Subject: Wearable extra robot arm for our workshop

Hello,

Our teaching workshop studies how people might steer a prosthesis by body posture. We need a wearable extra robot arm with three powered axes: shoulder lift, shoulder swing and elbow. It hangs beside the wearer's right arm from a pack frame. The hand is for looks only and carries nothing. We want two a year, and they must be cheap.

From the shoulder to the fingertips it should reach at least 600 mm. We need 70° of outward lift, a swing from 40° back to 80° forward, and 100° of elbow bend, at 120°/s unloaded. Poses with the arm held level last about ten seconds; otherwise it hangs or moves. The whole load on the wearer must stay under 6 kg. It is used indoors.

People will bump into it, so the hand must take a sideways knock of 38 N in any pose. The hand must stay 80 mm clear of the wearer's head. The wearer needs a stop within reach of the left hand, and after a stop the arm must sink, not drop.

Our pack frames are 22 mm tube, with posts 326 mm apart between centres. Cross bars of 19 mm are free at 265, 462 and 552 mm above the feet. The hip belt's padding is 120 mm high and 14 mm thick. For broad wearers the arm should move outward by 40 mm.

Power comes from an 11.1 V lithium pack. Our motion suit has five leads with four-pin XH plugs. Our computer board is 65 x 30 mm, with holes on 58 x 23 mm.

We know that you are a small maker's shop with a filament printer, whose bed is 250 x 210 mm, and a few small metalworking machines. There is no money for moulds, and we will do repairs ourselves with hand tools.

Regards,
The workshop

## Design

**What the arm asks of its motors**

The hand carries nothing, so the arm's own weight sets the torque. I estimate 0.63 kg for the upper arm with the elbow motor, and 0.44 kg for forearm and hand. Held level and straight, they ask 9.81 × (0.63 × 0.15 + 0.44 × 0.455) = 2.9 N m at the shoulder, and about 0.8 N m at the elbow.

A 540-size bus servo stalls at 10.6 N m on 12 V, or 9.8 N m on 11.1 V. It can hold about a fifth of that without end, 1.95 N m. A level arm is thus a pose for seconds, which is what the brief asks. A straight arm can stay swung up to 42° from hanging, since 2.9 × sin 42° = 1.94 N m; lifted outward it can stay less far, as it hangs beside the lift axis. A balance spring would allow longer poses, but it adds parts at a joint that moves two ways. I leave it out and have the controller lower the arm when a servo reports 55 °C.

The same servo goes into all three joints: one spare fits everywhere. It turns 180°/s at 12 V and about 166°/s at 11.1 V. Driver and absolute encoder are inside.

**The knock is worse than the weight**

With the arm straight ahead, 38 N on the fingers acts 0.69 m in front of the shoulder. That is 26 N m across the joints, nine times the static load. It sizes the shaft and its fastenings.

**Where the lift motor sits**

A lift servo at the shoulder would be simple, but its output bearing takes only about 40 N. I put the servo at the rear and run a 10 mm shaft forward through a boom. Two 6900 ball bearings stand 153 mm apart between centres. The knock loads the front one with 38 × (0.690 + 0.225) / 0.153 = 227 N, which is little for that bearing. The servo then gives only torque.

The shaft's weak place is the rear M4 thread in its flat, where about 50 mm³ of section modulus is left. The knock gives 38 × 0.748 = 28.4 N m there, so about 570 MPa. Mild steel yields at about 250 MPa and would bend. Ground 42CrMo4 rod, sold tempered to 30 HRC, yields at about 750 MPa and needs only sawing, facing, a flat and holes. The threads are blind, so the rod's back stays whole.

A 4 mm crank of 7075-T6 aluminium hangs the arm on that flat. Its lug runs in a groove in the boom's nose and is the lift's hard stop, with a printed guard over it.

**Swing and elbow without gearing**

At both other joints the outer plate is bolted to the servo's horn, and an inner arm to the idler on its back. The alternative at the elbow is a belt from a motor at the shoulder. It would save 0.174 × 9.81 × 0.275 = 0.47 N m at the shoulder, but needs pulleys and a tensioner. The direct drive wins on parts and repair.

The price is in the bearings. Horn and idler faces are 49.2 mm apart, so the arm held out sideways loads them with 2.9 / 0.0492 = 59 N, above the 40 N figure. That is too much, even for short poses.

Hard stops lie 2° beyond each end of every range. The swing's are flanks of the shoulder cap; the elbow's is a 6 mm dowel in a blind groove, 21 mm from the axis. At stall it takes 10.6 / 0.021 = 505 N.

**Links that are longer than the bed**

The upper arm measures 275 mm between axes. With its shoulder ring and elbow end, one print would be 356 mm long, and the bed's diagonal is 326 mm. An aluminium tube would need a printed end and a joint at each side. Instead I split the inner plate once, near the elbow, with a tongue 42 mm wide, 54 mm long and 16 mm thick on four M4 screws. The remaining 270 mm plate lies at 36° on the bed and covers 243 x 201 mm.

The links are 50 mm wide. They print flat so that the beads run along them. PETG is used wherever a servo warms the part or an insert sits in it. Boom, palm, fingers and the stop button's housing with its back are PLA. The boom prints on its nose, which keeps both bearing seats round and in line, and a reamer in the drill press brings them to size.

**Holding on to the pack**

A bracket straight on the frame's post would fix the arm's distance from the body. I use a 20 x 20 mm aluminium rail across the back, held by two printed brackets on the bars at 462 and 552 mm. The boom slides on it and can be clamped 50 mm further out.

A slotted rail is soft in twist, and 170 mm of it would stand free between bracket and boom. The near bracket therefore has a sleeve that reaches to the boom. A shorter tie rail joins the brackets below. The control box stands on two foot clamps on the bar at 265 mm.

**Stopping, and what happens then**

The servos have no brakes. A latching button on the left of the hip belt has two contacts, each of which drops one of two relays in series. The logic stays on. A 1 ohm resistor then lies across the servo supply, so the motors brake as the arm sinks; I estimate 65°/s, still to be tested.

Three stalled servos draw 3 × 4.4 = 13.2 A, within the 15 A main fuse and the 16 A relays. Each servo has its own 3 A fuse.

**Leads**

Each servo has its own 4 mm lead from the box. They run along the sleeve; two go on over the boom with slack at each joint, held by nylon clips. The suit's five plugs enter sockets in a side window of the box and pull free if snagged. Nothing runs to the hand.

**Assembly and repair**

Rails and brackets are joined first and set on the frame, then the box; six caps clamp them all to the bars. The lift servo, hub and shaft go into the boom from behind, and two side plates hold the servo. The arm is built from the shoulder outward, pushed onto the shaft and fixed by two M4 screws. The whole limb then slides onto the rail. With its leads unplugged at the board, their ties on the sleeve cut and two bolts loosened, it slides off again. Most joints use screws; the fingers and the stop dowel are glued.

**Check against the brief**

- Reach 600 mm: met, about 699 mm.
- Ranges: met for each joint by itself, with 80° of lift, 45° back to 80° forward, and 100° of bend. The controller limits swing and bend together.
- Speed 120°/s unloaded: met, about 166°/s at 11.1 V.
- Level for ten seconds: torque is there, 9.8 against 2.9 N m; heating, and the horn and idler at 59 N against their 40 N figure, are to be tested. On these figures the pose is missed until the swing has the ball bearings that the knock calls for.
- Under 6 kg: estimated at 4.7 to 5.3 kg, to be weighed. The ball bearings still to be added must fit in the 0.7 kg that is left.
- Knock of 38 N in any pose: missed on paper. The shaft holds, but with the arm straight ahead the swing servo's horn and idler see 26.2 / 0.0492 = 533 N, far over their 40 N figure. The elbow's see 38 × 0.415 / 0.0492 = 321 N. Both joints must get a ball bearing on each side of the servo, at a cost in money, mass and width; their size and seats have to be worked out. With the arm hanging straight and the servos off, an inward knock also puts 26.2 / 0.0205 = 1280 N on the lift's stop lug, about 335 MPa. 6061-T6 aluminium yields at about 275 and would bend, so the crank is of 7075-T6, which yields at over 450 MPa. Tests must show what the servo survives.
- Hand 80 mm from the head: missed on the hard stops alone. The controller limits swing and bend together to keep 100 mm, which is to be tested before anyone wears the arm. Behind it, the stops of swing and elbow stand as close as the brief's ranges allow, at 82° and 102°. There the hand's nearest edge is 275 × sin 82° − 411 × sin 4° − 52 × cos 4° = 192 mm in front of the shoulder axis, at any lift. With ranges to 90° and 115° it would be 27 mm, where the face is. The stops thus keep the 80 mm from a head that reaches up to 112 mm in front of that axis, but a bowed head reaches further. A stop that spares it too, perhaps one that ties the bend to the swing, has to be worked out.
- Stop at the left hand: met, on the left hip, 398 mm below the shoulder axis. Sinking after a stop: to be tested.
- 40 mm outward: met, 50 mm. Moved out, the boom leaves the sleeve and the rail twists more. How much more has to be worked out before release; a printed spacer may have to fill the 50 mm gap.
- Frame, suit and computer interfaces: met, with clamps for the 19 mm bars, a stop housing for the 120 x 14 mm belt, five four-pin XH sockets and bosses at 58 x 23 mm. The 11.1 V pack sits in the box.
- Printer bed: met, as the largest print covers 243 x 201 mm of the 250 x 210 mm.
- Repair with hand tools: met for the servos, which come out with hex keys and a cross-head driver. The glued hand is replaced whole, on two screws.
- Low cost: no moulds and mostly printed or stock parts, but not costed. I have to price the parts for two a year and ask the workshop for a limit.

The other weak spot is stiffness: I expect the level arm's fingertips to droop by about 18 mm, which is to be measured.

The model below doesn't yet have the ball bearings at swing and elbow, or a hard stop that spares a bowed head. I won't release it until both are in.

design.py (build123d, millimetres) builds the pieces and their assembly, and ends with product, the parts list, where each made piece names the folder of its shop programs. Its other words: bodies: what moves as one, the first standing still; joins: how the copies of a body hold; joints: a tree, each at 0 in the pose drawn; holds_by: the pair that keeps a setting, or hand, or load; flexible: thin and springy; stops: copies that meet at the end of a range; cables: drawn only; order: each copy with the way it comes from, and how far; show: about six seconds of the product at work; stands: false if it is held, hung or bolted down; mounted: what a wall, door or bench holds; in_place: wound, tied or threaded where it sits; yearly: how many are made in a year; spec: the ratings, loads, sizes and flows of such a product; drives: what moves each axis; tools: tool points with their payload. Part 1 of 3:

FILE: design.py
import math
from functools import cache

from build123d import *


# Three-axis extra arm on a pack frame. x is forward, y toward the wearer's left, z up.
# The pieces of each link are built about that link's axis; the shoulder axes cross at the origin.

# ---- Pose and axes
LIFT, SWING, BEND = 32, 17, 80.5
LIFT_RANGE, SWING_RANGE, BEND_RANGE = (0, 80), (-45, 80), (0, 100)  # from the hanging arm; more swing or bend would bring the hand to the wearer's face
OVERRUN = 2  # hard stops beyond the ranges
SHOULDER_HEIGHT = 520  # above the feet of the pack frame
UPPER_ARM = 275
MIDLINE = 275  # the wearer's middle

# ---- Bus servo, 540 size; mating faces: horn of 8 x M2.5 on 22, side holes M2.5 at 32
SERVO_W, SERVO_L, SERVO_H, SERVO_END = 33.5, 58.5, 44, 13.75
HORN_D, HORN_T, HORN_PROUD, HORN_CIRCLE, HORN_HOLES = 26, 4.6, 2.6, 22, 8
HORN_PILOT, HORN_PILOT_H, SPINDLE_D, SPINDLE_L = 10, 2, 12, 10
CENTRE_SINK, CENTRE_TAP_DEEP = (6, 3), 7.5  # for the M3 screw in the horn's middle
SIDE_HOLES, SIDE_HOLE_BACK = (7, 39), 11
FRONT_HOLES = [(a, b) for a in (14, 34) for b in (-13.5, 13.5)]
SOCKET_AT, SOCKET_BACK, PLUG = 17, 5.5, (9.5, 3.8, 7.5)  # three pins at 2.5, JST EH
SOCKET_DEEP = 6
SERVO_PLAY = 0.3
SERVO_BACK = HORN_PROUD + SERVO_H

# ---- Holes
M25_CLEAR, M25_HEAD, M3_CLEAR, M4_CLEAR, M5_CLEAR = 2.9, 6, 3.4, 4.5, 5.5  # ISO 273 medium
LID_HOLE = 3.6  # M3, ISO 273 coarse
PILOT_BORE = HORN_PILOT + 0.4  # printed, over the pilot of a horn or idler
PILOT, SINK_D, SINK_BORE, TIGHT_BORE = 2.4, 6, 7.5, 6.4  # for 3 mm self-cutting countersunk screws
PINHOLE, PINHOLE_DEEP = 1.5, 3  # in the links' flanks
INSERT_D, INSERT_L, INSERT_HOLE, M4_SINK = 5, 8, 10, 9  # M4
LID_INSERT_D, LID_INSERT_L = 4, 6  # M3
LEAD_IN = 0.5
SKIN = 2.5  # round the rooms and pockets that lighten the links

# ---- Layers of the arm along y, from the outside in
FACE = -72
PLATE = 11
HORN_BOSS, HORN_BOSS_D, HORN_BOSS_GAP = 2, 28, 1  # keeps an outer plate clear of the cap; the gap lies all round it
PLATE_BACK = FACE + PLATE
HORN_Y = PLATE_BACK + HORN_BOSS
CASE_Y = HORN_Y + HORN_PROUD
IDLER_Y = CASE_Y + SERVO_H + HORN_PROUD
RED_FACE, RED_BACK = -40, -12
GAP = 1
LINK_W = 50
EDGE_R = 3.5
HORN_GRIP = 6  # link between a horn and its screw heads

# ---- Rails: 20 x 20, slot 6, core for M5
RAIL, SLOT, LIP, SLOT_DEEP, SLOT_WIDE, WEB, CORE = 20, 6, 1.8, 6.3, 11, 1.5, 4.2
RAIL_X, RAIL_Z, RAIL_START = -214, 28.5, -82
RAIL_L = 430
RAIL_R, RAIL_PLAY, RAIL_LEAD_IN = 1.5, 0.4, 1
TIE_Z, TIE_THREAD = -66, 14
WASHER_T = 1

# ---- Boom and the lift drive
BOOM_W, BOOM_NOSE, BOOM_TAIL, BOOM_FLOOR = 60, -69, -236, -25
BOOM_TOP, BOOM_NOSE_TOP, BOOM_KNEE, BOOM_HEEL = 48, 31, -162, -228
BOOM_WALL, BOOM_ROOM = 3, (-81, -166, -194)
NOSE_BEVEL = 7  # lets the upper arm swing right back
BOOM_SCREWS_Y = (-20, 20)
LIFT_HORN_X = -246
SIDE_T, SIDE_TOP, SIDE_FOOT, SIDE_FRONT, SIDE_STEP, SIDE_BEVEL = 10, 9, -43, -169, -261, 17
TAB_T, TAB_NOTCH = 4, (10, 13)
TAB_HOLE, TAB_WASHER_T = 3.3, 0.5  # the servo lines up on the shaft before its screws are tightened
SIDE_SCREWS = [(-221, 0), (-221, -15), (-179, 0)]
SHAFT_D, SHAFT_L, SHAFT_X = 10, 210, -243
SHAFT_FLAT, SHAFT_FLAT_L, SHAFT_SCREWS, SHAFT_PLAY = 3, 34, (-58, -40), 0.3
SHAFT_THREAD, SHAFT_CORE, SHAFT_CORE_DEEP = 5.1, 3.3, 6.2  # blind M4 holes in the flat
CRANK_R, CRANK_PLAY, CRANK_SLOT = 7, 0.3, 6
NECK_SCREWS = [(SHAFT_SCREWS[0], s * 13) for s in (-1, 1)]  # through the crank and the shoulder's neck
NECK_NUT_FLATS, NECK_NUT_Y = 7.3, -3.5  # pockets for their M4 lock nuts
GUARD_R, GUARD_DROP, GUARD_T, GUARD_SLOT = 30, 12, 2.4, (4.4, 12)  # the cover of the lift's hard stop, and its slot for the lug
LIFT_LUG, LIFT_LUG_IN, LIFT_GROOVE = (15.5, 25.5), 6, (15, 27.2, 7)  # the crank's stop lug: from z, to z; its groove in the boom: radii, depth
HUB_D, HUB_FLANGE, HUB_BOSS, HUB_L, HUB_NOSE = 28, 4, 16, 18, 13
PIN_D, PIN_AT = 4, 11.5  # from the horn
BEARING_D, BEARING_W, BEARING_LAND, BEARING_PRESS = 22, 6, 19, 0.05  # 6900
BEARING_LEDGE = 0.3  # of the front shoulder, which goes on at 45 degrees and so prints without support
BEARINGS_X = (LIFT_HORN_X + HUB_L, BOOM_NOSE - BEARING_W)

# ---- Shoulder
SHOULDER_D, SHOULDER_DISC_D = 106, 85
DRUM_D, RING_PLAY = 96, 0.6
BASE_BACK, BASE_SEAT, NECK_Z, NECK_END = 7, -9, (-24, 29), BOOM_NOSE + GAP + GUARD_T
TAIL_ANGLE = 112.5  # the servo's tail lies opposite the middle of the swing, within 5 degrees
CRADLE_SCREWS = [(a, s * b) for s in (1, -1) for a, b in ((3, 42), (32, 26))]  # along and across the servo
LUG_W, LUG_FROM, LUG_TO = 22, 23, 46  # the red plate's lug, and the root of its arm to the idler
IDLER_HEAD, IDLER_SEAT = HORN_D + 5, HORN_D + 0.6
LEAD_WAY, LEAD_SLIT = (16, 21), 5  # room for a plug and its lead
BAY_FROM, BAY_WINDOW, BAY_BAR, BAY_W, BAY_DEEP = 21, 28, 36, (32, 38), 7  # along the servo: the leads' sunk bay, its window, and the bar for their clips
BASE_CLIPS = [(42, s * 13.4) for s in (-1, 1)]  # their screws, along and across the servo
VENT, VENT_R, VENT_ANGLES, AIR_DEEP = (20, 5), 32, range(-118, -17, 25), 32  # air ways to the swing servo

# ---- Upper arm
THROAT, THROAT_R, CROWN_FROM, CROWN_TO = -65, 9, -105, -217
UPPER_WINDOW_W, UPPER_WINDOW, UPPER_WINDOW_R = 30, (-73, -208), 6
UPPER_SCREWS = [(x, z) for x in (-20, 20) for z in (-72, -150)]
UPPER_SINK = 10
UPPER_PINHOLES_Z, UPPER_PINHOLES_Y = (-87, -158), (-54, -28)
FLOOR_PINHOLE, CROWN_PINHOLE = (0, -177), (19, -209)
FLANK_MARK, FLANK_MARK_Z = (0.6, 5, 20), -87  # a shallow step in the red plate's front flank
ELBOW_DROP, ELBOW_CAP_R = 3, 56.5
ELBOW_PLAY = 0.2  # a close slide fit as printed, so that the pocket's walls share a sideways knock on the forearm with the cap's floor
ELBOW_SCREWS = [(s * x, z) for x, z in ((11, -19.5), (12, 50.5)) for s in (-1, 1)]
PEG_D, PEG_L, PEG_R, PEG_PLAY = 6, 35, 21, 0.4  # the elbow's hard stop: a dowel below the axis, in a groove of the forearm's cheek
ARM_CLIPS = [(19, -72), (-5, -190)]
CHANNEL_X, CHANNEL_Z = (3, 15), (-78, -156)
SPLICE, SPLICE_PLAY = (42, 54, 16), 0.15  # the red plate is longer than the printer's bed
SPLICE_SCREWS = [(x, z) for x in (-13, 13) for z in (-172, -208)]
BED_ANGLE = 36  # the long plates are drawn aslant, as they lie on the printer's bed

# ---- Forearm
ELBOW_D, FOREARM_L = 90, 222
FORE_WINDOW_W, FORE_WINDOW, FORE_WINDOW_BEVEL = 28, (57, 128), 1.2
BLOCK_SCREWS = [(x, z) for x in (51, 132) for z in (-20, 20)]
SPARE_BORES = [(x, z) for x in (84, 102.5) for z in (-20, 20)] + [(139.5, 0)]
FORE_SINK = 2.5
WRIST_HOLES = [(175.5, -15), (210, 15), (175.5, 15), (210, -15)]  # the first two carry screws
BLOCK_FROM, BLOCK_BACK, CHEEK_D, CHEEK_BLEND = 46, -2, 58, 4
BLOCK_NOSE = [(88, BLOCK_BACK), (117, -11), (136, -26), (151, -40), (157, -52), (156, PLATE_BACK)]
BLOCK_POCKETS, NOSE_POCKET = [(57, 90), (92, 125)], (131, 160)  # under the forearm plate
BLOCK_PINHOLES = [(x, y) for x in (61, 101) for y in (-55, -23)]

# ---- Hand
PALM_FROM, PALM_TO, TONGUE_BACK = 165, 303, -54
PALM_EDGE = [(205, 25), (243, 29), (261, 34.5), (276, 40.5), (290, 44.5), (PALM_TO + 4, 46)]  # x, half width
PALM_BACK = [(245, PLATE_BACK), (275, -59), (PALM_TO, -53)]
PALM_HEEL = [(PALM_TO, -53), (305, -41), (299, -30), (289, -26), (277, -30), (248, -44), (215, -53), (195, TONGUE_BACK)]
PALM_ROOM = [(232, -58.5, -52.3, 24), (252, -58.4, -45.1, 28.5), (270, -57.2, -36.6, 35.3), (287, -54.4, -30.5, 40.6)]  # x, from y, to y, half width
NUT_FLATS, NUT_DEEP = 5.8, 4.2
FINGERS, FINGER_PITCH, KNUCKLE = 4, 27.5, (312.5, -49)
BARREL_D, BARREL_L, BONE_W, BONE_T = 20, 18, 15, 8
BARREL_UP = (BARREL_L - BONE_W) / 2  # barrels and bones are flush on one side
BONES = [(51.5, 0), (41, 26), (28, 43)]  # length, angle
BONE_BLEND, TIP_BEVEL = 1.5, 2.5
KNUCKLE_PIN_D, KNUCKLE_PIN_L, KNUCKLE_PIN_OFF, GLUE = 3, 20, 2, 0.1
THUMB_AT, THUMB_ANGLE = (279, -23, 26), 32
THUMB_BALL = [(-4, -6), (-4, 14), (-40, 14), (-52, 6), (-22, -4)]

# ---- Pack frame, its clamps and the control box
FRAME_X, FRAME_W, FRAME_TOP, FRAME_FOOT, FRAME_R, POST_D = -140, 326, 243, -SHOULDER_HEIGHT, 80, 22
BAR_D, CLAMP_BARS, FOOT_BAR, STRAP_BAR, BELT_BAR = 19, (32, -58), -255, 85, -425
BRACKET_T, BRACKET_Y, BRACKET_REAR, BRACKET_TOP, BRACKET_FOOT = 20, 200, -229, 57, -81
SLEEVE_W, SLEEVE_FOOT, SLEEVE_BOLT_Y, SLEEVE_SINK = 30, 11, 44, 6  # the near bracket's sleeve, behind the boom
CLAMP_SLIT, CLAMP_SPAN, CLAMP_L, CLAMP_T, CLAMP_SINK = 1, 30, 44, 17, 4
FOOT_Y, FOOT_REAR, FOOT_T, FOOT_LEG, FOOT_SCREWS_Z = 188, -227, 13, 12, (-205, -223)
BOX_W, BOX_H, BOX_DEEP, BOX_WALL, BOX_X, BOX_FOOT = 170, 140, 53, 2.4, -165, -249
BOSS_D, BOSS_H, POST = 8, 6, 10
BOARD, BOARD_AT = (120, 86, 1.6), (21.5, 15.5)
BOARD_HOLES = [(u, v) for u in (-55, 42) for v in (-38, 38)] + [(0, 0)]
COMPUTER, COMPUTER_AT, COMPUTER_HOLES = (30, 65, 1.4), (-58, 14), (23, 58)  # holes 58 x 23
BATTERY, FENCE, FENCE_LEAD_IN = (105, 34, 24), (112, 37, 24), 1  # the fence takes 3S packs of 102 to 108 by 33 to 35
BATTERY_AT, FENCE_AT = [(0, BOX_WALL + (size[1] - BOX_H) / 2) for size in (BATTERY, FENCE)]
PAD, PAD_SQUEEZED, END_PAD, SIDE_PAD = (100, 30, 6), 4, (5, 30, 18), (100, 4, 18)  # foam under the battery and round it
LID_KEY = (12, 5)
CHARGE_AT = (-40, 34)  # in the left wall
SWITCH_AT, SWITCH_CUT = (-8, 32), (19.4, 13)  # in the left wall; cut-out for a 21 x 15 rocker switch
LID_SCREWS = [(u * (BOX_W - POST) / 2, v * (BOX_H - POST) / 2) for u in (-1, 1) for v in (-1, 1)]
# Sockets on the board, from its middle
SERVO_SOCKETS = [(6, 32), (-8, 32), (-22, 32)]
STOP_SOCKET, BATTERY_SOCKET, COMPUTER_SOCKET, SWITCH_SOCKET, CHARGE_SOCKET = (-42, 32), (-8, -16), (22, -37), (-31, -37), (-20, -37)
SENSOR_SOCKETS, SENSOR_WINDOW = [(50.5, 15 * k) for k in range(-2, 3)], (76, 10)  # side-entry JST XH, four pins, at a window in the right wall
LEAD_D = 4
GROMMET_HOLE, GROMMET_D, GROMMET_T = 6, 9, 1.5
LEAD_RISE = BOX_DEEP - GROMMET_D / 2  # the lid keeps the grommets in their notches
STRAP_W, STRAP_T, CHEST_X, CHEST_Y, CHEST_Z = 60, 10, 93, 97, (-80, -130)
BELT_X, BELT_Y, BELT_Z, BELT_W, BELT_T = 0, 158, -398, 120, 14  # the middle of a padded wing, on the hip
STOP_BOX, STOP_BOX_DEEP, STOP_BACK_T, BELT_PINCH = (BELT_W + 20, 44), 44, 4, 4
STOP_SCREWS = [(u * (BELT_W / 2 + 5.5), v * 14) for u in (-1, 1) for v in (-1, 1)]
CLIP_OFF, CLIP_PILOT = 10, 2.7  # the screw of a nylon P-clip 4 mm, from its lead
TIE_W, TIE_T = 3.6, 1  # cable ties

X, Y, Z = Vector(1, 0, 0), Vector(0, 1, 0), Vector(0, 0, 1)
UP = (Align.CENTER, Align.CENTER, Align.MIN)
DOWN = (Align.CENTER, Align.CENTER, Align.MAX)


# ---- Helpers
def layer(y):
    """The sketch plane (x, z) at y."""
    return Plane.XZ.offset(-y)


def facing(point, way):
    """The place of a hole's mouth or a screw's head; way points out of the work."""
    return Location(Plane(point, z_dir=way))


def on_layer(spots, y, way):
    return [facing((x, y, z), way) for x, z in spots]


def polar(radius, angle):
    return radius * math.cos(math.radians(angle)), radius * math.sin(math.radians(angle))


def turned(spots, angle):
    return [tuple(Vector(*s).rotate(Axis.Z, angle))[:2] for s in spots]


def grid(centre, size):
    return [(centre[0] + u * size[0] / 2, centre[1] + v * size[1] / 2) for u in (-1, 1) for v in (-1, 1)]


def horn_circle():
    return [polar(HORN_CIRCLE / 2, k * 360 / HORN_HOLES) for k in range(HORN_HOLES)]


def bore(places, d, depth):
    with Locations(*places):
        Cylinder(d / 2, depth, align=DOWN, mode=Mode.SUBTRACT)


def lead_in(places, d):
    with Locations(*places):
        Cone(d / 2, d / 2 + LEAD_IN, LEAD_IN, align=DOWN, mode=Mode.SUBTRACT)


def countersink(places, depth, sunk=0, head=SINK_D, d=M3_CLEAR, mouth=SINK_BORE):
    """A clearance hole whose 90 degree seat lies sunk below its mouth."""
    bore(places, d, depth)
    if sunk:
        bore(places, mouth, sunk)
    with Locations(*[p * Pos(0, 0, -sunk) for p in places]):
        Cone(d / 2, head / 2, (head - d) / 2, align=DOWN, mode=Mode.SUBTRACT)


def aslant(shape, angle):
    with BuildPart() as part:
        add(shape, rotation=(0, angle, 0))
    return part.part


def paddle(d, length, blend, angle=0, end_r=0):
    """A disc with a strip of the links' width, blended into it."""
    with BuildSketch() as outline:
        Circle(d / 2)
        Rectangle(length, LINK_W, align=(Align.MIN, Align.CENTER))
        fillet([v for v in outline.vertices() if 0 < v.X < d / 2], blend)
        if end_r:
            fillet(outline.vertices().group_by(Axis.X)[-1], end_r)
    return outline.sketch.rotate(Axis.Z, angle)


def servo_room(angle, spare=SERVO_PLAY):
    with BuildSketch() as room:
        with Locations((SERVO_L / 2 - SERVO_END, 0)):
            RectangleRounded(SERVO_L + 2 * spare, SERVO_W + 2 * spare, 2)
    return room.sketch.rotate(Axis.Z, angle)


def plug_room(angle, side, spare=0):
    with BuildSketch() as room:
        with Locations((SOCKET_AT, side * (SERVO_W + LEAD_WAY[1] - 2) / 2)):
            RectangleRounded(*[s + 2 * spare for s in LEAD_WAY], 1)
    return room.sketch.rotate(Axis.Z, angle)


LUG_STOPS = (SWING_RANGE[0] - OVERRUN - 90, SWING_RANGE[1] + OVERRUN - 90)


def lug_sweep(radius, spare=0):
    """What the upper arm's lug sweeps between its stops."""
    first, last = LUG_STOPS
    with BuildSketch() as sweep:
        Polygon((0, 0), *[polar(2 * radius, first + k * (last - first) / 3) for k in range(4)], align=None)
        for angle in (first, last):
            with Locations(Rot(0, 0, angle)):
                Rectangle(2 * radius, LUG_W + 2 * spare, align=(Align.MIN, Align.CENTER))
        Circle(radius, mode=Mode.INTERSECT)
    return sweep.sketch


def horn_seat():
    """An outer plate's eight counterbores and centre hole, and on its back the boss that is bolted to the horn."""
    with Locations(facing((0, PLATE_BACK, 0), Y)):
        Cylinder(HORN_BOSS_D / 2, HORN_BOSS, align=UP)
    mouths = on_layer(horn_circle(), FACE, -Y)
    bore(mouths, M25_CLEAR, HORN_Y - FACE)
    bore(mouths, M25_HEAD, HORN_Y - FACE - HORN_GRIP)
    bore(on_layer([(0, 0)], FACE, -Y), PILOT_BORE, HORN_Y - FACE)
    lead_in(on_layer([(0, 0)], HORN_Y, Y), PILOT_BORE)


def idler_seat(back):
    """A link's recess for an idler, with the bore for its pilot and four screw holes."""
    bore(on_layer([(0, 0)], RED_BACK + GAP, -Y), IDLER_SEAT, IDLER_Y - RED_BACK - GAP)
    bore(on_layer([(0, 0)], back, Y), PILOT_BORE, back - IDLER_Y)
    lead_in(on_layer([(0, 0)], IDLER_Y, -Y), PILOT_BORE)
    bore(on_layer(horn_circle()[1::2], back, Y), M25_CLEAR, back - IDLER_Y)


def case_seat(angle, play=SERVO_PLAY):
    """A cap's pocket for a servo, with the horn's opening and four countersunk screws."""
    extrude(layer(CASE_Y) * servo_room(angle, play), SERVO_H + 4, dir=Y, mode=Mode.SUBTRACT)
    bore(on_layer([(0, 0)], HORN_Y, -Y), HORN_BOSS_D + 2 * HORN_BOSS_GAP, HORN_PROUD)
    countersink(on_layer(turned(FRONT_HOLES, angle), HORN_Y, -Y), HORN_PROUD, head=5.6, d=M25_CLEAR)


def rail_socket(mouth, end):
    """The room from y to y, with a lead-in at its mouth. The rail bears on its top; the play is below and to both sides."""
    with BuildPart() as room:
        for y, grow in ((mouth, RAIL_LEAD_IN), (mouth + math.copysign(RAIL_LEAD_IN, end - mouth), 0), (end, 0)):
            with BuildSketch(layer(y)):
                with Locations((RAIL_X, RAIL_Z - RAIL_PLAY / 2)):
                    Rectangle(RAIL + RAIL_PLAY + 2 * grow, RAIL + RAIL_PLAY + 2 * grow)
        loft(ruled=True)
    return room.part


def bar_seat(z):
    """Half a clamp round a bar of the pack frame, with two inserts."""
    with Locations((FRAME_X, 0, z)):
        Cylinder(BAR_D / 2, 2 * BRACKET_T, rotation=(90, 0, 0), mode=Mode.SUBTRACT)
    bore([facing((FRAME_X - CLAMP_SLIT / 2, 0, z + s * CLAMP_SPAN / 2), X) for s in (-1, 1)], INSERT_D, INSERT_HOLE)


# ---- Rails and their brackets
def rail_slot():
    """The corners of the upper slot, from its right lip round to its left."""
    half, web, floor = RAIL / 2, WEB / math.sqrt(2), RAIL / 2 - SLOT_DEEP
    right = [(SLOT / 2, half), (SLOT / 2, half - LIP), (SLOT_WIDE / 2, half - LIP), (SLOT_WIDE / 2, SLOT_WIDE / 2 + web), (floor - web, floor)]
    return right + [(-x, y) for x, y in reversed(right)]


def rail_outline():
    corner = [(RAIL / 2 - RAIL_R + x, RAIL / 2 - RAIL_R + y) for x, y in (polar(RAIL_R, a) for a in range(0, 91, 15))]
    return [p for angle in (0, 90, 180, 270) for p in turned(corner + rail_slot(), angle)]


def rail(length, thread=0):
    with BuildPart() as part:
        with BuildSketch():
            Polygon(*rail_outline(), align=None)
            Circle(CORE / 2, mode=Mode.SUBTRACT)
        extrude(amount=length)
        if thread:
            bore([facing((0, 0, length), Z), facing((0, 0, 0), -Z)], 5, thread)  # M5
    return part.part


TIE_L = 2 * (MIDLINE - BRACKET_Y - BRACKET_T)


def make_cross_rail():
    return rail(RAIL_L)


def make_tie_rail():
    return rail(TIE_L, TIE_THREAD)


def bracket_plate():
    front = FRAME_X - CLAMP_SLIT / 2
    with BuildPart() as part:
        with BuildSketch(Plane.XZ) as outline:
            Polygon((BRACKET_REAR, BRACKET_TOP), (BRACKET_REAR, SLEEVE_FOOT), (BRACKET_REAR + 2, BRACKET_FOOT), (front, BRACKET_FOOT), (front, BRACKET_TOP), align=None)
            fillet([v for v in outline.vertices() if abs(v.Y - SLEEVE_FOOT) > 1], 3)
            with Locations(((BRACKET_REAR + front) / 2 + 8, (BRACKET_TOP + BRACKET_FOOT) / 2)):
                RectangleRounded(40, 100, 10, mode=Mode.SUBTRACT)  # the leads pass here
        extrude(amount=BRACKET_T / 2, both=True)
        bore([facing((RAIL_X, 0, BRACKET_TOP), Z)], M5_CLEAR, BRACKET_TOP - RAIL_Z)
        bore([facing((RAIL_X, BRACKET_T / 2, TIE_Z), Y)], M5_CLEAR, BRACKET_T)
        for z in CLAMP_BARS:
            bar_seat(z)
    return part.part


BRACKETS_Y = (BRACKET_Y + BRACKET_T / 2, 2 * MIDLINE - BRACKET_Y - BRACKET_T / 2)
SLEEVE_H = BOOM_TOP - SLEEVE_FOOT


def make_rail_bracket():
    """The near bracket. Its sleeve takes the rail's twist, and its end is the boom's stop."""
    end = BOOM_W / 2 - BRACKETS_Y[0]
    with BuildPart() as part:
        add(bracket_plate())
        with BuildSketch(layer(-BRACKET_T / 2)):
            with Locations((RAIL_X, SLEEVE_FOOT + SLEEVE_H / 2)):
                RectangleRounded(SLEEVE_W, SLEEVE_H, 2)
        extrude(amount=-BRACKET_T / 2 - end, dir=-Y)
        add([rail_socket(BRACKET_T / 2, 0), rail_socket(end, 0)], mode=Mode.SUBTRACT)
        mouth = [facing((RAIL_X, SLEEVE_BOLT_Y - BRACKETS_Y[0], BOOM_TOP), Z)]
        bore(mouth, M5_CLEAR, BOOM_TOP - RAIL_Z)
        bore(mouth, 2 * M5_CLEAR, SLEEVE_SINK)
    return part.part


def make_end_bracket():
    """The far bracket; the rail stops on the floor of its socket."""
    with BuildPart() as part:
        add(bracket_plate())
        add(rail_socket(-BRACKET_T / 2, RAIL_START + RAIL_L - BRACKETS_Y[1]), mode=Mode.SUBTRACT)
    return part.part


def make_foot_clamp():
    """Carries the control box on the frame's lower bar."""
    front, low, high = FRAME_X - CLAMP_SLIT / 2, FOOT_BAR - CLAMP_L / 2, FOOT_BAR + CLAMP_L / 2
    top = max(FOOT_SCREWS_Z) + 8
    with BuildPart() as part:
        with BuildSketch(Plane.XZ):
            Polygon((FOOT_REAR, BOX_FOOT), (FOOT_REAR, BOX_FOOT - FOOT_T), (BOX_X - 15, BOX_FOOT - FOOT_T), (BOX_X, low), (front, low),
                    (front, high), (BOX_X + FOOT_LEG, high + 12), (BOX_X + FOOT_LEG, top), (BOX_X, top), (BOX_X, BOX_FOOT), align=None)
        extrude(amount=BRACKET_T / 2, both=True)
        bar_seat(FOOT_BAR)
        bore([facing((BOX_X, 0, z), -X) for z in FOOT_SCREWS_Z], PILOT, FOOT_LEG)
    return part.part


def make_clamp_cap():
    """Its origin is the middle of the bar."""
    with BuildPart() as part:
        with BuildSketch(Plane.XZ) as outline:
            with Locations((CLAMP_SLIT / 2, 0)):
                Rectangle(CLAMP_T, CLAMP_L, align=(Align.MIN, Align.CENTER))
            fillet(outline.vertices().group_by(Axis.X)[-1], 2.5)
            Circle(BAR_D / 2, mode=Mode.SUBTRACT)
        extrude(amount=BRACKET_T / 2, both=True)
        mouths = [facing((CLAMP_SLIT / 2 + CLAMP_T, 0, s * CLAMP_SPAN / 2), X) for s in (-1, 1)]
        bore(mouths, M4_CLEAR, CLAMP_T)
        bore(mouths, SINK_BORE, CLAMP_SINK)
    return part.part


# ---- Boom and lift drive
def boom_top(x):
    return BOOM_TOP - max(x - BOOM_KNEE, 0) * (BOOM_TOP - BOOM_NOSE_TOP) / (BOOM_NOSE - BOOM_KNEE)


def lift_groove():
    """What the crank's lug sweeps between the lift's hard stops, in y and z."""
    inner, outer, _ = LIFT_GROOVE
    with BuildSketch() as groove:
        Circle(outer)
        Circle(inner, mode=Mode.SUBTRACT)
        for angle, flank, side in ((LIFT_RANGE[0] - OVERRUN, SHAFT_FLAT, Align.MAX), (LIFT_RANGE[1] + OVERRUN, BASE_BACK, Align.MIN)):
            with Locations(Rot(0, 0, -angle) * Pos(flank, 0)):
                Rectangle(BOOM_W, 2 * BOOM_W, align=(side, Align.CENTER), mode=Mode.SUBTRACT)
    return groove.sketch


def make_boom():
    heel = BOOM_HEEL - BOOM_TAIL
    with BuildPart() as part:
        with BuildSketch(Plane.XZ) as outline:
            Polygon((BOOM_TAIL, BOOM_FLOOR), (BOOM_NOSE, BOOM_FLOOR), (BOOM_NOSE, BOOM_NOSE_TOP), (BOOM_KNEE, BOOM_TOP), (BOOM_HEEL, BOOM_TOP),
                    (BOOM_HEEL, SERVO_END + heel), (BOOM_TAIL, SERVO_END), align=None)
            fillet([v for v in outline.vertices() if abs(v.X - BOOM_KNEE) < 1], 100)
            fillet([v for v in outline.vertices() if v.X > BOOM_NOSE - 1 or (v.X < BOOM_HEEL + 1 and v.Y > BOOM_TOP - 1)], 3)
        extrude(amount=BOOM_W / 2, both=True)
        fillet([e for f in part.faces().filter_by(Axis.Y) for e in f.edges() if e.center().X > BOOM_HEEL + 0.1 or e.center().Z > RAIL_Z], 2)
        bevel = [(BOOM_NOSE - NOSE_BEVEL - 1, 1), (BOOM_NOSE + 1, 1), (BOOM_NOSE + 1, -NOSE_BEVEL - 1)]
        with BuildSketch():
            Polygon(*[(x, -BOOM_W / 2 - out) for x, out in reversed(bevel)], align=None)
        with BuildSketch(Plane.XZ):
            Polygon(*[(x, BOOM_FLOOR - out) for x, out in reversed(bevel)], align=None)
        extrude(amount=BOOM_W, both=True, mode=Mode.SUBTRACT)
        # the room inside, roofed at 45 degrees toward the tail
        for x, width in zip(BOOM_ROOM, (BOOM_W - 2 * BOOM_WALL, BOOM_W - 2 * BOOM_WALL, 1)):
            with BuildSketch(Plane.YZ.offset(x)):
                with Locations((0, BOOM_FLOOR + BOOM_WALL)):
                    Rectangle(width, boom_top(x) - BOOM_FLOOR - 2 * BOOM_WALL, align=(Align.CENTER, Align.MIN))
        loft(ruled=True, mode=Mode.SUBTRACT)
        add(rail_socket(BOOM_W / 2, -BOOM_W), mode=Mode.SUBTRACT)
        bore([facing((RAIL_X, y, BOOM_TOP), Z) for y in BOOM_SCREWS_Y], M5_CLEAR, BOOM_TOP - RAIL_Z)
        tail, nose = facing((BOOM_TAIL, 0, 0), -X), facing((BOOM_NOSE, 0, 0), X)
        bore([nose], BEARING_LAND, BOOM_NOSE - BOOM_TAIL)
        bore([nose], BEARING_D - BEARING_PRESS, BEARING_W)
        with Locations(nose * Pos(0, 0, -BEARING_W)):
            ledge = BEARING_D / 2 - BEARING_LEDGE
            Cone(BEARING_LAND / 2, ledge, ledge - BEARING_LAND / 2, align=DOWN, mode=Mode.SUBTRACT)
        extrude(Plane.YZ.offset(BOOM_NOSE) * lift_groove(), LIFT_GROOVE[2], dir=-X, mode=Mode.SUBTRACT)
        bore([tail], BEARING_D - BEARING_PRESS, BEARINGS_X[0] + BEARING_W - BOOM_TAIL)
        lead_in([nose, tail], BEARING_D - BEARING_PRESS)
        for side in (-1, 1):
            bore(on_layer(SIDE_SCREWS, side * BOOM_W / 2, side * Y), PILOT, 16)
    return part.part


def side_plate(side):
    """Steps in from the boom's side to the servo's."""
    back = LIFT_HORN_X - SERVO_BACK
    with BuildPart() as part:
        with BuildSketch(layer(BOOM_W / 2)) as outline:
            Polygon((SIDE_STEP, SIDE_TOP), (SIDE_STEP, SIDE_FOOT), (SIDE_FRONT - SIDE_BEVEL, SIDE_FOOT), (SIDE_FRONT, SIDE_FOOT + SIDE_BEVEL), (SIDE_FRONT, SIDE_TOP), align=None)
            fillet([v for v in outline.vertices() if v.X > SIDE_STEP + 1], 5)
        extrude(amount=SIDE_T, dir=Y)
        with BuildSketch(layer(SERVO_W / 2)):
            with Locations((SIDE_STEP, SIDE_FOOT)):
                Rectangle(LIFT_HORN_X - HORN_PROUD - SIDE_STEP, SIDE_TOP - SIDE_FOOT, align=Align.MIN)
        extrude(amount=(BOOM_W - SERVO_W) / 2, dir=Y)
        with BuildSketch(layer(SERVO_W / 2)) as tab:
            with Locations((back, SIDE_FOOT)):
                Rectangle(SIDE_STEP - back, SIDE_TOP - SIDE_FOOT, align=Align.MIN)
            with Locations((back, -SOCKET_AT - 0.5)):
                Rectangle(*TAB_NOTCH, align=(Align.MIN, Align.CENTER), mode=Mode.SUBTRACT)  # clears the servo's socket
            fillet([v for v in tab.vertices() if v.X < SIDE_STEP - 1], 1.5)
        extrude(amount=TAB_T, dir=Y)
        countersink(on_layer(SIDE_SCREWS, BOOM_W / 2 + SIDE_T, Y), SIDE_T)
        bore(on_layer([(back + SIDE_HOLE_BACK, -z) for z in SIDE_HOLES], SERVO_W / 2 + TAB_T, Y), TAB_HOLE, TAB_T)
        if side < 0:
            mirror(about=Plane.XZ, mode=Mode.REPLACE)
    return part.part


def make_outer_side_plate():
    return side_plate(-1)


def make_inner_side_plate():
    return side_plate(1)


def make_lift_shaft():
    """A length of stock 10 h6 rod, sold tempered and ground; pinned to the hub, with a flat and two M4 threads for the crank.
    The threads are blind, so that the rod's back stays whole where the arm bends it."""
    with BuildPart() as part:
        Cylinder(SHAFT_D / 2, SHAFT_L, rotation=(0, 90, 0), align=UP)
        chamfer(part.edges().filter_by(GeomType.CIRCLE), LEAD_IN)
        with Locations((SHAFT_L, 0, SHAFT_FLAT)):
            Box(SHAFT_FLAT_L, SHAFT_D, SHAFT_D, align=(Align.MAX, Align.CENTER, Align.MIN), mode=Mode.SUBTRACT)
        mouths = [facing((x - SHAFT_X, 0, SHAFT_FLAT), Z) for x in SHAFT_SCREWS]
        bore(mouths, SHAFT_CORE, SHAFT_CORE_DEEP)
        bore(mouths, 4, SHAFT_THREAD)  # M4
        bore([facing((LIFT_HORN_X + PIN_AT - SHAFT_X, 0, SHAFT_D / 2), Z)], PIN_D, SHAFT_D)
    return part.part


HUB_BORE = SHAFT_D + 0.02


def make_horn_hub():
    """Centred on the horn's pilot; its nose bears on the rear bearing's inner ring."""
    with BuildPart() as part:
        with BuildSketch(Plane.XZ):
            Polygon((HUB_BORE / 2, 0), (HUB_D / 2, 0), (HUB_D / 2, HUB_FLANGE), (HUB_BOSS / 2, HUB_FLANGE), (HUB_BOSS / 2, HUB_L - (HUB_BOSS - HUB_NOSE) / 2),
                    (HUB_NOSE / 2, HUB_L), (HUB_BORE / 2, HUB_L), align=None)
        revolve(axis=Axis.Z)
        lead_in([facing((0, 0, HUB_L), Z)], HUB_BORE)
        bore([facing((x, y, HUB_FLANGE), Z) for x, y in horn_circle()], M25_CLEAR, HUB_FLANGE)
        bore([facing((0, HUB_BOSS / 2, PIN_AT), Y)], PIN_D, HUB_BOSS)
    return part.part


# ---- Shoulder
def shaft_channel():
    """Open toward the crank, and roofed at 45 degrees, since it is printed lying."""
    radius = (SHAFT_D + SHAFT_PLAY) / 2
    with BuildSketch() as section:
        Circle(radius)
        corner = radius / math.cos(math.radians(22.5))
        Polygon((0, 0), polar(radius, 135), polar(corner, 157.5), polar(corner, 202.5), polar(radius, 225), align=None)
        Rectangle(radius, 2 * radius, align=(Align.MIN, Align.CENTER))
    return section.sketch


CRANK_SCREWS = turned(CRADLE_SCREWS[:2], TAIL_ANGLE)
CRANK_CORNERS = [NECK_SCREWS[0], *CRANK_SCREWS, (SHAFT_SCREWS[0], LIFT_LUG[1] - CRANK_R)]
CRANK_T = BASE_BACK - SHAFT_FLAT


def crank_outline():
    with BuildSketch() as outline:
        Polygon(*CRANK_CORNERS, align=None)
        offset(amount=CRANK_R)
        with Locations((SHAFT_SCREWS[0], sum(LIFT_LUG) / 2)):
            Rectangle(SHAFT_SCREWS[0] - BOOM_NOSE + LIFT_LUG_IN, LIFT_LUG[1] - LIFT_LUG[0], align=(Align.MAX, Align.CENTER))
        fillet(outline.vertices().group_by(Axis.X)[0], 1)
        fillet(outline.vertices().sort_by_distance((SHAFT_SCREWS[0] - CRANK_R, LIFT_LUG[0]))[0], 2)
    return outline.sketch


def crank_seat():
    """It runs out through the neck's end."""
    with BuildSketch() as outline:
        Polygon((NECK_END, CRANK_CORNERS[0][1]), *CRANK_CORNERS, (NECK_END, CRANK_CORNERS[-1][1]), align=None)
        offset(amount=CRANK_R + CRANK_PLAY)
    return outline.sketch


def make_shaft_crank():
    """Hangs the arm on the shaft's flat by four screws: two through the neck, which take a sideways knock, and two into the cradle. Its lug is the lift's hard stop.
    Its slots let the neck push the guard's collar home on the bearing, which takes up the shaft's end play."""
    with BuildPart() as part:
        with BuildSketch():
            add(crank_outline())
            with Locations(*[(x, 0) for x in SHAFT_SCREWS]):
                SlotOverall(CRANK_SLOT, M4_CLEAR, mode=Mode.SUBTRACT)
        extrude(amount=CRANK_T)
        countersink([facing((x, y, 0), -Z) for x, y in CRANK_SCREWS + NECK_SCREWS], CRANK_T, head=M4_SINK, d=M4_CLEAR)
    return part.part


def make_stop_guard():
    """Sits on the shaft and turns with the crank's lug, so that it covers the groove in the boom's nose at every lift.
    Its collar bears on the front bearing's inner ring."""
    with BuildPart() as part:
        with BuildSketch(Plane.YZ.offset(NECK_END)) as outline:
            Circle(GUARD_R)
            with Locations((0, -GUARD_DROP)):
                Rectangle(2 * GUARD_R, GUARD_R, align=(Align.CENTER, Align.MAX), mode=Mode.SUBTRACT)
            fillet(outline.vertices().group_by(Axis.Y)[0], 5)
            with Locations((SHAFT_FLAT + CRANK_T / 2, sum(LIFT_LUG) / 2)):
                Rectangle(*GUARD_SLOT, mode=Mode.SUBTRACT)
        extrude(amount=-GUARD_T)
        chamfer(part.faces().sort_by(Axis.X)[-1].edges(), LEAD_IN)
        with BuildSketch(Plane.YZ.offset(BOOM_NOSE)):
            Circle(HUB_NOSE / 2)
        extrude(amount=GAP)
        bore([facing((BOOM_NOSE, 0, 0), -X)], SHAFT_D + SHAFT_PLAY, GAP + GUARD_T)
    return part.part


def on_servo(start, length, wide, across=0):
    """A rectangle that lies along the swing servo."""
    with BuildSketch() as area:
        with Locations(Rot(0, 0, TAIL_ANGLE) * Pos(start, across)):
            RectangleRounded(length, wide, 1, align=(Align.MIN, Align.CENTER))
    return area.sketch


def make_shoulder_base():
    """The inner black disc, with the neck that takes the lift shaft."""
    face, clip_seat = RED_BACK + GAP, BASE_BACK - BAY_DEEP
    with BuildPart() as part:
        with BuildSketch(layer(face)) as outline:
            Circle(SHOULDER_D / 2)
            with Locations((0, NECK_Z[0])):
                Rectangle(-NECK_END, NECK_Z[1] - NECK_Z[0], align=(Align.MAX, Align.MIN))
            fillet([v for v in outline.vertices() if NECK_END + 1 < v.X < 0], 10)
        extrude(amount=BASE_BACK - face, dir=Y)
        chamfer([e for e in part.faces().sort_by(Axis.Y)[-1].edges() if e.center().X > NECK_END + 0.5], 1.5)
        bore(on_layer([(0, 0)], face, -Y), DRUM_D + 0.4, BASE_SEAT - face)
        # room for the red plate's arm to the idler
        extrude(layer(face) * lug_sweep(DRUM_D / 2 - 0.5, 0.5), -face, dir=Y, mode=Mode.SUBTRACT)
        bore(on_layer([(0, 0)], face, -Y), IDLER_HEAD + 2 * GAP, -face)
        extrude(Plane.YZ.offset(NECK_END) * shaft_channel(), SHAFT_X + SHAFT_L + GAP - NECK_END, dir=X, mode=Mode.SUBTRACT)
        extrude(layer(SHAFT_FLAT) * crank_seat(), CRANK_T, dir=Y, mode=Mode.SUBTRACT)
        bore(on_layer(NECK_SCREWS, face, -Y), M4_CLEAR, SHAFT_FLAT - face)
        with BuildSketch(layer(NECK_NUT_Y)):
            with Locations(*NECK_SCREWS):
                RegularPolygon(NECK_NUT_FLATS / 2, 6, major_radius=False, rotation=30)
        extrude(amount=NECK_NUT_Y - face, dir=-Y, mode=Mode.SUBTRACT)
        countersink(on_layer(turned(CRADLE_SCREWS, TAIL_ANGLE), BASE_BACK, Y), BASE_BACK - face, head=M4_SINK, d=M4_CLEAR)
        # The plug's well has a slit to the rim, so that the base goes on over the plugged lead. Air comes in by the slots below and leaves by well and window
        with BuildSketch(layer(face)):
            add([plug_room(TAIL_ANGLE, -1), on_servo(BAY_WINDOW, BAY_BAR - BAY_WINDOW, BAY_W[0] - 6)])
            add(on_servo(SOCKET_AT - LEAD_SLIT / 2, LEAD_SLIT, SHOULDER_D / 2, -SHOULDER_D / 2))
            with Locations(*[Rot(0, 0, angle) * Pos(VENT_R, 0) for angle in VENT_ANGLES]):
                SlotOverall(*VENT)
        extrude(amount=BASE_BACK - face, dir=Y, mode=Mode.SUBTRACT)
        # the clips and their screws lie below the face that is toward the wearer's shoulder
        with BuildSketch(layer(clip_seat)):
            add([on_servo(BAY_FROM, SHOULDER_D / 2, BAY_W[0]), on_servo(BAY_BAR - 1, SHOULDER_D / 2, BAY_W[1])])
            add(on_servo(BAY_FROM, LEAD_SLIT, LEAD_WAY[0], -BAY_W[0] / 2))
        extrude(amount=BAY_DEEP, dir=Y, mode=Mode.SUBTRACT)
        bore(on_layer(turned(BASE_CLIPS, TAIL_ANGLE), clip_seat, Y), CLIP_PILOT, clip_seat - face)
    return part.part


def make_shoulder_cap():
    """The outer black disc; its cradle holds the swing servo and reaches through the red ring."""
    back = RED_FACE - GAP
    with BuildPart() as part:
        with BuildSketch(layer(HORN_Y)):
            Circle(SHOULDER_D / 2)
        extrude(amount=back - HORN_Y, dir=Y)
        fillet(part.faces().sort_by(Axis.Y)[0].edges(), EDGE_R + 1.5)
        with BuildSketch(layer(back)) as cradle:  # its flanks are the swing's hard stops
            Circle(DRUM_D / 2)
            add(lug_sweep(DRUM_D), mode=Mode.SUBTRACT)
            with Locations(Rot(0, 0, TAIL_ANGLE)):
                Rectangle(2 * DRUM_D, SERVO_W + 2 * SERVO_PLAY, mode=Mode.SUBTRACT)
        extrude(amount=BASE_SEAT - back, dir=Y)
        with BuildSketch(layer(BASE_SEAT)):  # pockets between the rim, the servo's seat, the stops and the bosses
            Circle(DRUM_D / 2 - 3)
            add([servo_room(TAIL_ANGLE, 3.5), plug_room(TAIL_ANGLE, -1, SKIN)], mode=Mode.SUBTRACT)
            with Locations(*[Rot(0, 0, angle) * Pos(0, side * (LUG_W / 2 + 2)) for angle, side in zip(LUG_STOPS, (-1, 1))]):
                Rectangle(DRUM_D, 4, align=(Align.MIN, Align.CENTER), mode=Mode.SUBTRACT)
            with Locations(*turned(CRADLE_SCREWS, TAIL_ANGLE)):
                Circle(INSERT_D / 2 + 4, mode=Mode.SUBTRACT)
            add([f for f in faces() if f.area < 100], mode=Mode.SUBTRACT)
        extrude(amount=BASE_SEAT - HORN_Y - 3, mode=Mode.SUBTRACT)
        case_seat(TAIL_ANGLE)
        for side in (-1, 1):  # these wells lay the servo's metal flanks open to the air, and one takes its plug
            extrude(layer(BASE_SEAT) * plug_room(TAIL_ANGLE, side), AIR_DEEP, dir=-Y, mode=Mode.SUBTRACT)
        bore(on_layer(turned(CRADLE_SCREWS, TAIL_ANGLE), BASE_SEAT, Y), INSERT_D, INSERT_HOLE)
    return part.part


# ---- Upper arm
def make_upper_outer_plate():
    with BuildPart() as part:
        with BuildSketch(Plane.YZ):
            with BuildLine() as line:
                Polyline((FACE, CROWN_FROM), (FACE, SHOULDER_D), (PLATE_BACK, SHOULDER_D), (PLATE_BACK, THROAT + THROAT_R))
                RadiusArc((PLATE_BACK, THROAT + THROAT_R), (PLATE_BACK + THROAT_R, THROAT), -THROAT_R)
                Polyline((PLATE_BACK + THROAT_R, THROAT), (RED_FACE, THROAT), (RED_FACE, CROWN_TO))
                add(Edge.make_ellipse(CROWN_FROM - CROWN_TO, RED_FACE - FACE, Plane((RED_FACE, CROWN_FROM, 0), x_dir=-Y, z_dir=-Z), 0, 90))
            make_face()
        extrude(amount=SHOULDER_D, both=True)
        extrude(layer(FACE - 1) * paddle(SHOULDER_DISC_D, UPPER_ARM, 18, -90), LINK_W, dir=Y, mode=Mode.INTERSECT)
        with BuildSketch(layer(FACE - 1)):
            with Locations((0, sum(UPPER_WINDOW) / 2)):
                RectangleRounded(UPPER_WINDOW_W, UPPER_WINDOW[0] - UPPER_WINDOW[1], UPPER_WINDOW_R)
        extrude(amount=LINK_W, dir=Y, mode=Mode.SUBTRACT)
        crown = [f for f in part.faces() if f.normal_at().Y < -0.3 and f.area > 1000]
        rim = [e for f in crown for e in f.edges() if abs(e.center().Y - RED_FACE) > 0.1 and e.bounding_box().size.Z + abs(e.center().Z - CROWN_FROM) > 0.1]
        in_window = lambda e: abs(e.center().X) < UPPER_WINDOW_W / 2 + 1 and e.center().Z < THROAT
        fillet([e for e in rim if not in_window(e)], EDGE_R + 1)
        crown = [f for f in part.faces() if f.normal_at().Y < -0.3 and f.area > 500]
        fillet([e for f in crown for e in f.edges() if in_window(e) and e.center().Z > UPPER_WINDOW[1] - 1], EDGE_R - 0.5)
        horn_seat()
        bore(on_layer(UPPER_SCREWS, RED_FACE, Y), PILOT, 14)
        bore([facing((LINK_W / 2, UPPER_PINHOLES_Y[0], z), X) for z in UPPER_PINHOLES_Z], PINHOLE, PINHOLE_DEEP)
        bore(on_layer([CROWN_PINHOLE], FACE, -Y), PINHOLE, RED_FACE - FACE - PINHOLE_DEEP)
    return aslant(part.part, BED_ANGLE - 90)

def make_upper_inner_plate():
    """The red plate: a ring round the shoulder's cradle, and a strip as long as the black plate.
    The arm to the swing servo's idler grows out of its lug, so that no joint lies in the swing's second support."""
    thick, arm_face, arm_back = RED_BACK - RED_FACE, RED_BACK + GAP, IDLER_Y + HORN_GRIP
    with BuildPart() as part:
        with BuildSketch(layer(RED_FACE)):
            add(paddle(SHOULDER_D, -CROWN_TO, 30, -90, end_r=0.8))
            Circle(DRUM_D / 2 + RING_PLAY, mode=Mode.SUBTRACT)
            with Locations((0, -LUG_FROM)):
                Rectangle(LUG_W, SHOULDER_D / 2 - LUG_FROM, align=(Align.CENTER, Align.MAX))
        extrude(amount=thick, dir=Y)
        with BuildSketch(layer(RED_BACK)) as root:
            with Locations((0, -LUG_FROM)):
                Rectangle(LUG_W, LUG_TO - LUG_FROM, align=(Align.CENTER, Align.MAX))
            fillet(root.vertices().group_by(Axis.Y)[0], 3)
        extrude(amount=arm_back - RED_BACK, dir=Y)
        with BuildSketch(layer(arm_face)):
            Circle(IDLER_HEAD / 2)
            Rectangle(LUG_W, LUG_FROM, align=(Align.CENTER, Align.MAX))
        extrude(amount=arm_back - arm_face, dir=Y)
        idler_seat(arm_back)
        with Locations((0, RED_BACK, CROWN_TO)):
            Box(SPLICE[0] + 2 * SPLICE_PLAY, SPLICE[2], SPLICE[1] + LEAD_IN, align=(Align.CENTER, Align.MAX, Align.MIN), mode=Mode.SUBTRACT)
        with BuildSketch(Plane.XY.offset(CHANNEL_Z[0])):  # two closed channels, roofed at 45 degrees
            floor, ridge, (near, far) = RED_FACE + SKIN, RED_BACK - SKIN, CHANNEL_X
            Polygon((near, floor), (far, floor), (far, ridge - (far - near) / 2), ((near + far) / 2, ridge), (near, ridge - (far - near) / 2), align=None)
            mirror(about=Plane.YZ)
        extrude(amount=CHANNEL_Z[0] - CHANNEL_Z[1], dir=-Z, mode=Mode.SUBTRACT)
        bore(on_layer(SPLICE_SCREWS, RED_BACK - SPLICE[2], Y), INSERT_D, INSERT_HOLE)
        with Locations((LINK_W / 2, RED_BACK, FLANK_MARK_Z)):
            Box(*FLANK_MARK, align=(Align.MAX, Align.MAX, Align.CENTER), mode=Mode.SUBTRACT)
        countersink(on_layer(UPPER_SCREWS, RED_BACK, Y), thick, UPPER_SINK, mouth=TIGHT_BORE)
        bore(on_layer([(x - CLIP_OFF, z) for x, z in ARM_CLIPS[:1]], RED_BACK, Y), CLIP_PILOT, 11)
        bore([facing((LINK_W / 2, UPPER_PINHOLES_Y[1], z), X) for z in UPPER_PINHOLES_Z] + on_layer([FLOOR_PINHOLE], RED_FACE, -Y), PINHOLE, PINHOLE_DEEP)
    return aslant(part.part, BED_ANGLE - 90)


def make_elbow_housing():
    """The red plate's lower end, which seats the elbow servo; its tongue laps into the red plate's back, on four screws."""
    thick, seam = RED_BACK - RED_FACE, UPPER_ARM + CROWN_TO
    with BuildPart() as part:
        with BuildSketch(layer(RED_FACE)):
            with Locations((0, -ELBOW_DROP)):
                Rectangle(LINK_W, seam + ELBOW_DROP, align=(Align.CENTER, Align.MIN))
                Circle(LINK_W / 2)
            add(servo_room(90, ELBOW_PLAY), mode=Mode.SUBTRACT)
        extrude(amount=thick, dir=Y)
        with BuildSketch(layer(RED_BACK)) as tongue:
            with Locations((0, seam)):
                Rectangle(*SPLICE[:2], align=(Align.CENTER, Align.MIN))
            chamfer(tongue.vertices().group_by(Axis.Y)[-1], 2)
        extrude(amount=SPLICE[2], dir=-Y)
        chamfer([e for e in part.edges() if abs(e.center().Y - RED_BACK + SPLICE[2]) < 0.1 and e.center().Z > seam + 1], LEAD_IN)
        extrude(layer(RED_BACK) * plug_room(90, 1), 10, dir=-Y, mode=Mode.SUBTRACT)
        countersink(on_layer(ELBOW_SCREWS, RED_BACK, Y), thick, UPPER_SINK, mouth=TIGHT_BORE)
        bore(on_layer([(0, -PEG_R)], RED_BACK, Y), PEG_D + 2 * GLUE, thick)
        lead_in(on_layer([(0, -PEG_R)], RED_BACK, Y), PEG_D + 2 * GLUE)
        countersink(on_layer([(x, z + UPPER_ARM) for x, z in SPLICE_SCREWS], RED_BACK, Y), SPLICE[2], head=M4_SINK, d=M4_CLEAR)
        bore(on_layer([(x - CLIP_OFF, z + UPPER_ARM) for x, z in ARM_CLIPS[1:]], RED_BACK, Y), CLIP_PILOT, SPLICE[2])
    return part.part


def make_elbow_cap():
    with BuildPart() as part:
        with BuildSketch(layer(HORN_Y)):
            with Locations((0, -ELBOW_DROP)):
                Rectangle(LINK_W, 2 * ELBOW_CAP_R, align=(Align.CENTER, Align.MIN))
                Circle(LINK_W / 2)
            Circle(ELBOW_CAP_R, mode=Mode.INTERSECT)
        extrude(amount=RED_FACE - HORN_Y, dir=Y)
        chamfer(part.faces().sort_by(Axis.Y)[0].edges(), LEAD_IN)
        case_seat(90, ELBOW_PLAY)
        bore(on_layer(ELBOW_SCREWS, RED_FACE, Y), PILOT, 14)
    return part.part


# ---- Forearm and hand
def fore_window():
    with BuildSketch() as window:
        with Locations((sum(FORE_WINDOW) / 2, 0)):
            RectangleRounded(FORE_WINDOW[1] - FORE_WINDOW[0], FORE_WINDOW_W, 2)
    return window.sketch


def make_forearm_plate():
    with BuildPart() as part:
        with BuildSketch(layer(FACE)):
            add(paddle(ELBOW_D, FOREARM_L, 25, end_r=EDGE_R + 1))
            add(fore_window(), mode=Mode.SUBTRACT)
        extrude(amount=PLATE, dir=Y)
        fillet(part.faces().sort_by(Axis.Y)[0].outer_wire().edges(), EDGE_R)
        chamfer(part.faces().sort_by(Axis.Y)[0].inner_wires()[0].edges(), FORE_WINDOW_BEVEL)  # the round runs out at 45 degrees to the printer's bed
        fillet([e for e in part.edges() if abs(e.center().Y - FACE - FORE_WINDOW_BEVEL) < 0.01], 2)
        horn_seat()
        countersink(on_layer(BLOCK_SCREWS, FACE, -Y), PLATE, FORE_SINK)
        bore(on_layer(SPARE_BORES, FACE, -Y), SINK_BORE - 0.5, PLATE / 2)
        bore(on_layer(SPARE_BORES, FACE, -Y), M25_CLEAR, PLATE)
        countersink(on_layer(WRIST_HOLES, FACE, -Y), PLATE, head=6.7)
    return aslant(part.part, BED_ANGLE)


def block_profile():
    with BuildSketch() as profile:
        with BuildLine():
            Spline(*BLOCK_NOSE, tangents=[(1, 0), (-0.4, -1)])
            Polyline(BLOCK_NOSE[-1], (BLOCK_FROM, PLATE_BACK), (BLOCK_FROM, BLOCK_BACK), BLOCK_NOSE[0])
        make_face()
    return profile.sketch


def block_pockets():
    """They follow the block's back, and open toward the forearm plate."""
    rib = (LINK_W - FORE_WINDOW_W) / 2
    with BuildPart() as pockets:
        extrude(Pos(-SKIN - 1, -SKIN) * block_profile(), LINK_W / 2, both=True)
        with BuildSketch(layer(FACE)):
            for start, end in BLOCK_POCKETS:
                with Locations(*[((start + end) / 2, s * (LINK_W - rib) / 2) for s in (-1, 1)]):
                    RectangleRounded(end - start, rib - 2 * SKIN, 1)
            with Locations((sum(NOSE_POCKET) / 2, 0)):
                RectangleRounded(NOSE_POCKET[1] - NOSE_POCKET[0], FORE_WINDOW_W, 2)
        extrude(amount=-FACE, dir=Y, mode=Mode.INTERSECT)
    return pockets.part


def peg_groove():
    """What the elbow's dowel sweeps between the hard stops. The housing covers it at every bend."""
    beyond = OVERRUN - math.degrees(PEG_PLAY / PEG_R)
    with BuildSketch() as groove:
        with BuildLine(mode=Mode.PRIVATE):
            path = CenterArc((0, 0), PEG_R, -BEND_RANGE[1] - beyond, BEND_RANGE[1] - BEND_RANGE[0] + 2 * beyond)
        SlotArc(path, PEG_D + 2 * PEG_PLAY)
    return groove.sketch


def make_forearm_block():
    """The black block, whose cheek reaches round to the elbow servo's idler."""
    cheek = RED_BACK + GAP
    with BuildPart() as part:
        extrude(block_profile(), LINK_W / 2, both=True)
        add(block_pockets(), mode=Mode.SUBTRACT)
        extrude(layer(cheek) * paddle(CHEEK_D, BLOCK_FROM, 40), BLOCK_BACK - cheek, dir=Y)
        fillet(part.edges().filter_by(Axis.Z).sort_by_distance((BLOCK_FROM, cheek, 0))[0], CHEEK_BLEND)
        extrude(layer(cheek) * peg_groove(), RED_FACE + PEG_L + PEG_PLAY - cheek, dir=Y, mode=Mode.SUBTRACT)
        extrude(layer(PLATE_BACK) * fore_window(), BLOCK_BACK - PLATE_BACK, dir=Y, mode=Mode.SUBTRACT)
        idler_seat(BLOCK_BACK)
        bore(on_layer(BLOCK_SCREWS, PLATE_BACK, -Y), PILOT, 14)
        bore([facing((x, y, -LINK_W / 2), -Z) for x, y in BLOCK_PINHOLES], PINHOLE, PINHOLE_DEEP)
    return part.part


FINGER_PLACES = [Pos(*KNUCKLE, ((FINGERS - 1) / 2 - k) * FINGER_PITCH) for k in range(FINGERS)]
THUMB_PLACE = Pos(*THUMB_AT) * Rot(0, 0, THUMB_ANGLE) * Rot(180, 0, 0)
KNUCKLE_PIN = facing((0, KNUCKLE_PIN_OFF, 0), X)  # the end of the pin that stands in the finger


def make_finger():
    """Three fixed bones with a barrel at the root of each; the thumb is the same piece, turned over."""
    with BuildPart() as part:
        joints = [Vector(0, 0)]
        with BuildSketch() as outline:
            for length, angle in BONES:
                with Locations(Location(joints[-1], (0, 0, angle))):
                    Circle(BARREL_D / 2)
                    Rectangle(length, BONE_T, align=(Align.MIN, Align.CENTER))
                joints.append(joints[-1] + Vector(polar(length, angle)))
            fillet([v for v in outline.vertices() if sum(e.geom_type == GeomType.LINE for e in outline.edges() if e.distance_to(v) < 0.01) == 1], BONE_BLEND)
            nail, pad = outline.vertices().sort_by_distance(joints[-1])[:2].sort_by(Axis.Y)
            chamfer(pad, TIP_BEVEL)
            fillet(outline.vertices().sort_by_distance(nail)[0], 1)
        extrude(amount=BONE_W / 2, both=True)
        with Locations(*[joint + Z * BARREL_UP for joint in joints[:-1]]):
            Cylinder(BARREL_D / 2, BARREL_L)
        bore([KNUCKLE_PIN], KNUCKLE_PIN_D + 2 * GLUE, KNUCKLE_PIN_L)
    return part.part


def palm_room():
    """Closed, and roofed at 45 degrees toward the little finger."""
    with BuildPart() as room:
        for x, back, heel, half in PALM_ROOM:
            eaves = (heel - back) / 2 - half
            with BuildSketch(Plane.YZ.offset(x)):
                Polygon((back, eaves), ((back + heel) / 2, -half), (heel, eaves), (heel, half), (back, half), align=None)
        loft(ruled=True)
        with Locations((THUMB_AT[0], THUMB_AT[1], THUMB_AT[2] + 11)):  # stays solid round the thumb's seat
            Box(50, 34, 48, mode=Mode.SUBTRACT)
    return room.part


def make_palm():
    with BuildPart() as part:
        with BuildSketch():
            with BuildLine():
                Spline(*PALM_BACK, tangents=[(1, 0), (1, 0.3)])
                Spline(*PALM_HEEL, tangents=[(0.3, 1), (-1, 0)], tangent_scalars=(1, 1))
                Polyline(PALM_HEEL[-1], (PALM_FROM, TONGUE_BACK), (PALM_FROM, PLATE_BACK), PALM_BACK[0])
            make_face()
        extrude(amount=LINK_W, both=True)
        with BuildSketch(Plane(THUMB_PLACE * Pos(0, 0, BARREL_UP))):  # the ball of the thumb
            Polygon(*THUMB_BALL, align=None)
        extrude(amount=BARREL_L / 2, both=True)
        with BuildSketch(layer(FACE)) as outline:
            with BuildLine():
                Spline(*PALM_EDGE, tangents=[(1, 0), (1, 0)])
                Polyline(PALM_EDGE[0], (PALM_FROM, LINK_W / 2), (PALM_FROM, 0))
                Line(PALM_EDGE[-1], (PALM_EDGE[-1][0], 0))
                mirror(about=Plane.XZ)
            make_face()
            fillet(outline.vertices().group_by(Axis.X)[0], 4)
        extrude(amount=-FACE, dir=Y, mode=Mode.INTERSECT)
        with Locations(*[p * Pos(0, 0, BARREL_UP - FINGER_PITCH / 2) for p in FINGER_PLACES[:-1]]):  # teeth between the knuckles
            with Locations((-6, 1)):
                Box(16, 8, FINGER_PITCH - BARREL_L - 2 * GLUE)
        with Locations(*FINGER_PLACES, THUMB_PLACE):
            with Locations((0, 0, BARREL_UP)):
                Cylinder(BARREL_D / 2 + GLUE, BARREL_L + 2 * GLUE, mode=Mode.SUBTRACT)
                Box(BARREL_D, BARREL_D + 2 * GLUE, BARREL_L + 2 * GLUE, align=(Align.MIN, Align.CENTER, Align.CENTER), mode=Mode.SUBTRACT)
        bore([p * KNUCKLE_PIN for p in FINGER_PLACES + [THUMB_PLACE]], KNUCKLE_PIN_D + 2 * GLUE, KNUCKLE_PIN_L + LEAD_IN)
        add(palm_room(), mode=Mode.SUBTRACT)
        bore(on_layer(WRIST_HOLES, PLATE_BACK, -Y), M3_CLEAR, PLATE)
        with BuildSketch(layer(TONGUE_BACK - NUT_DEEP)):
            with Locations(*WRIST_HOLES):
                RegularPolygon(NUT_FLATS / 2, 6, major_radius=False)  # holds an M3 lock nut
        extrude(amount=PLATE, dir=Y, mode=Mode.SUBTRACT)
    return part.part
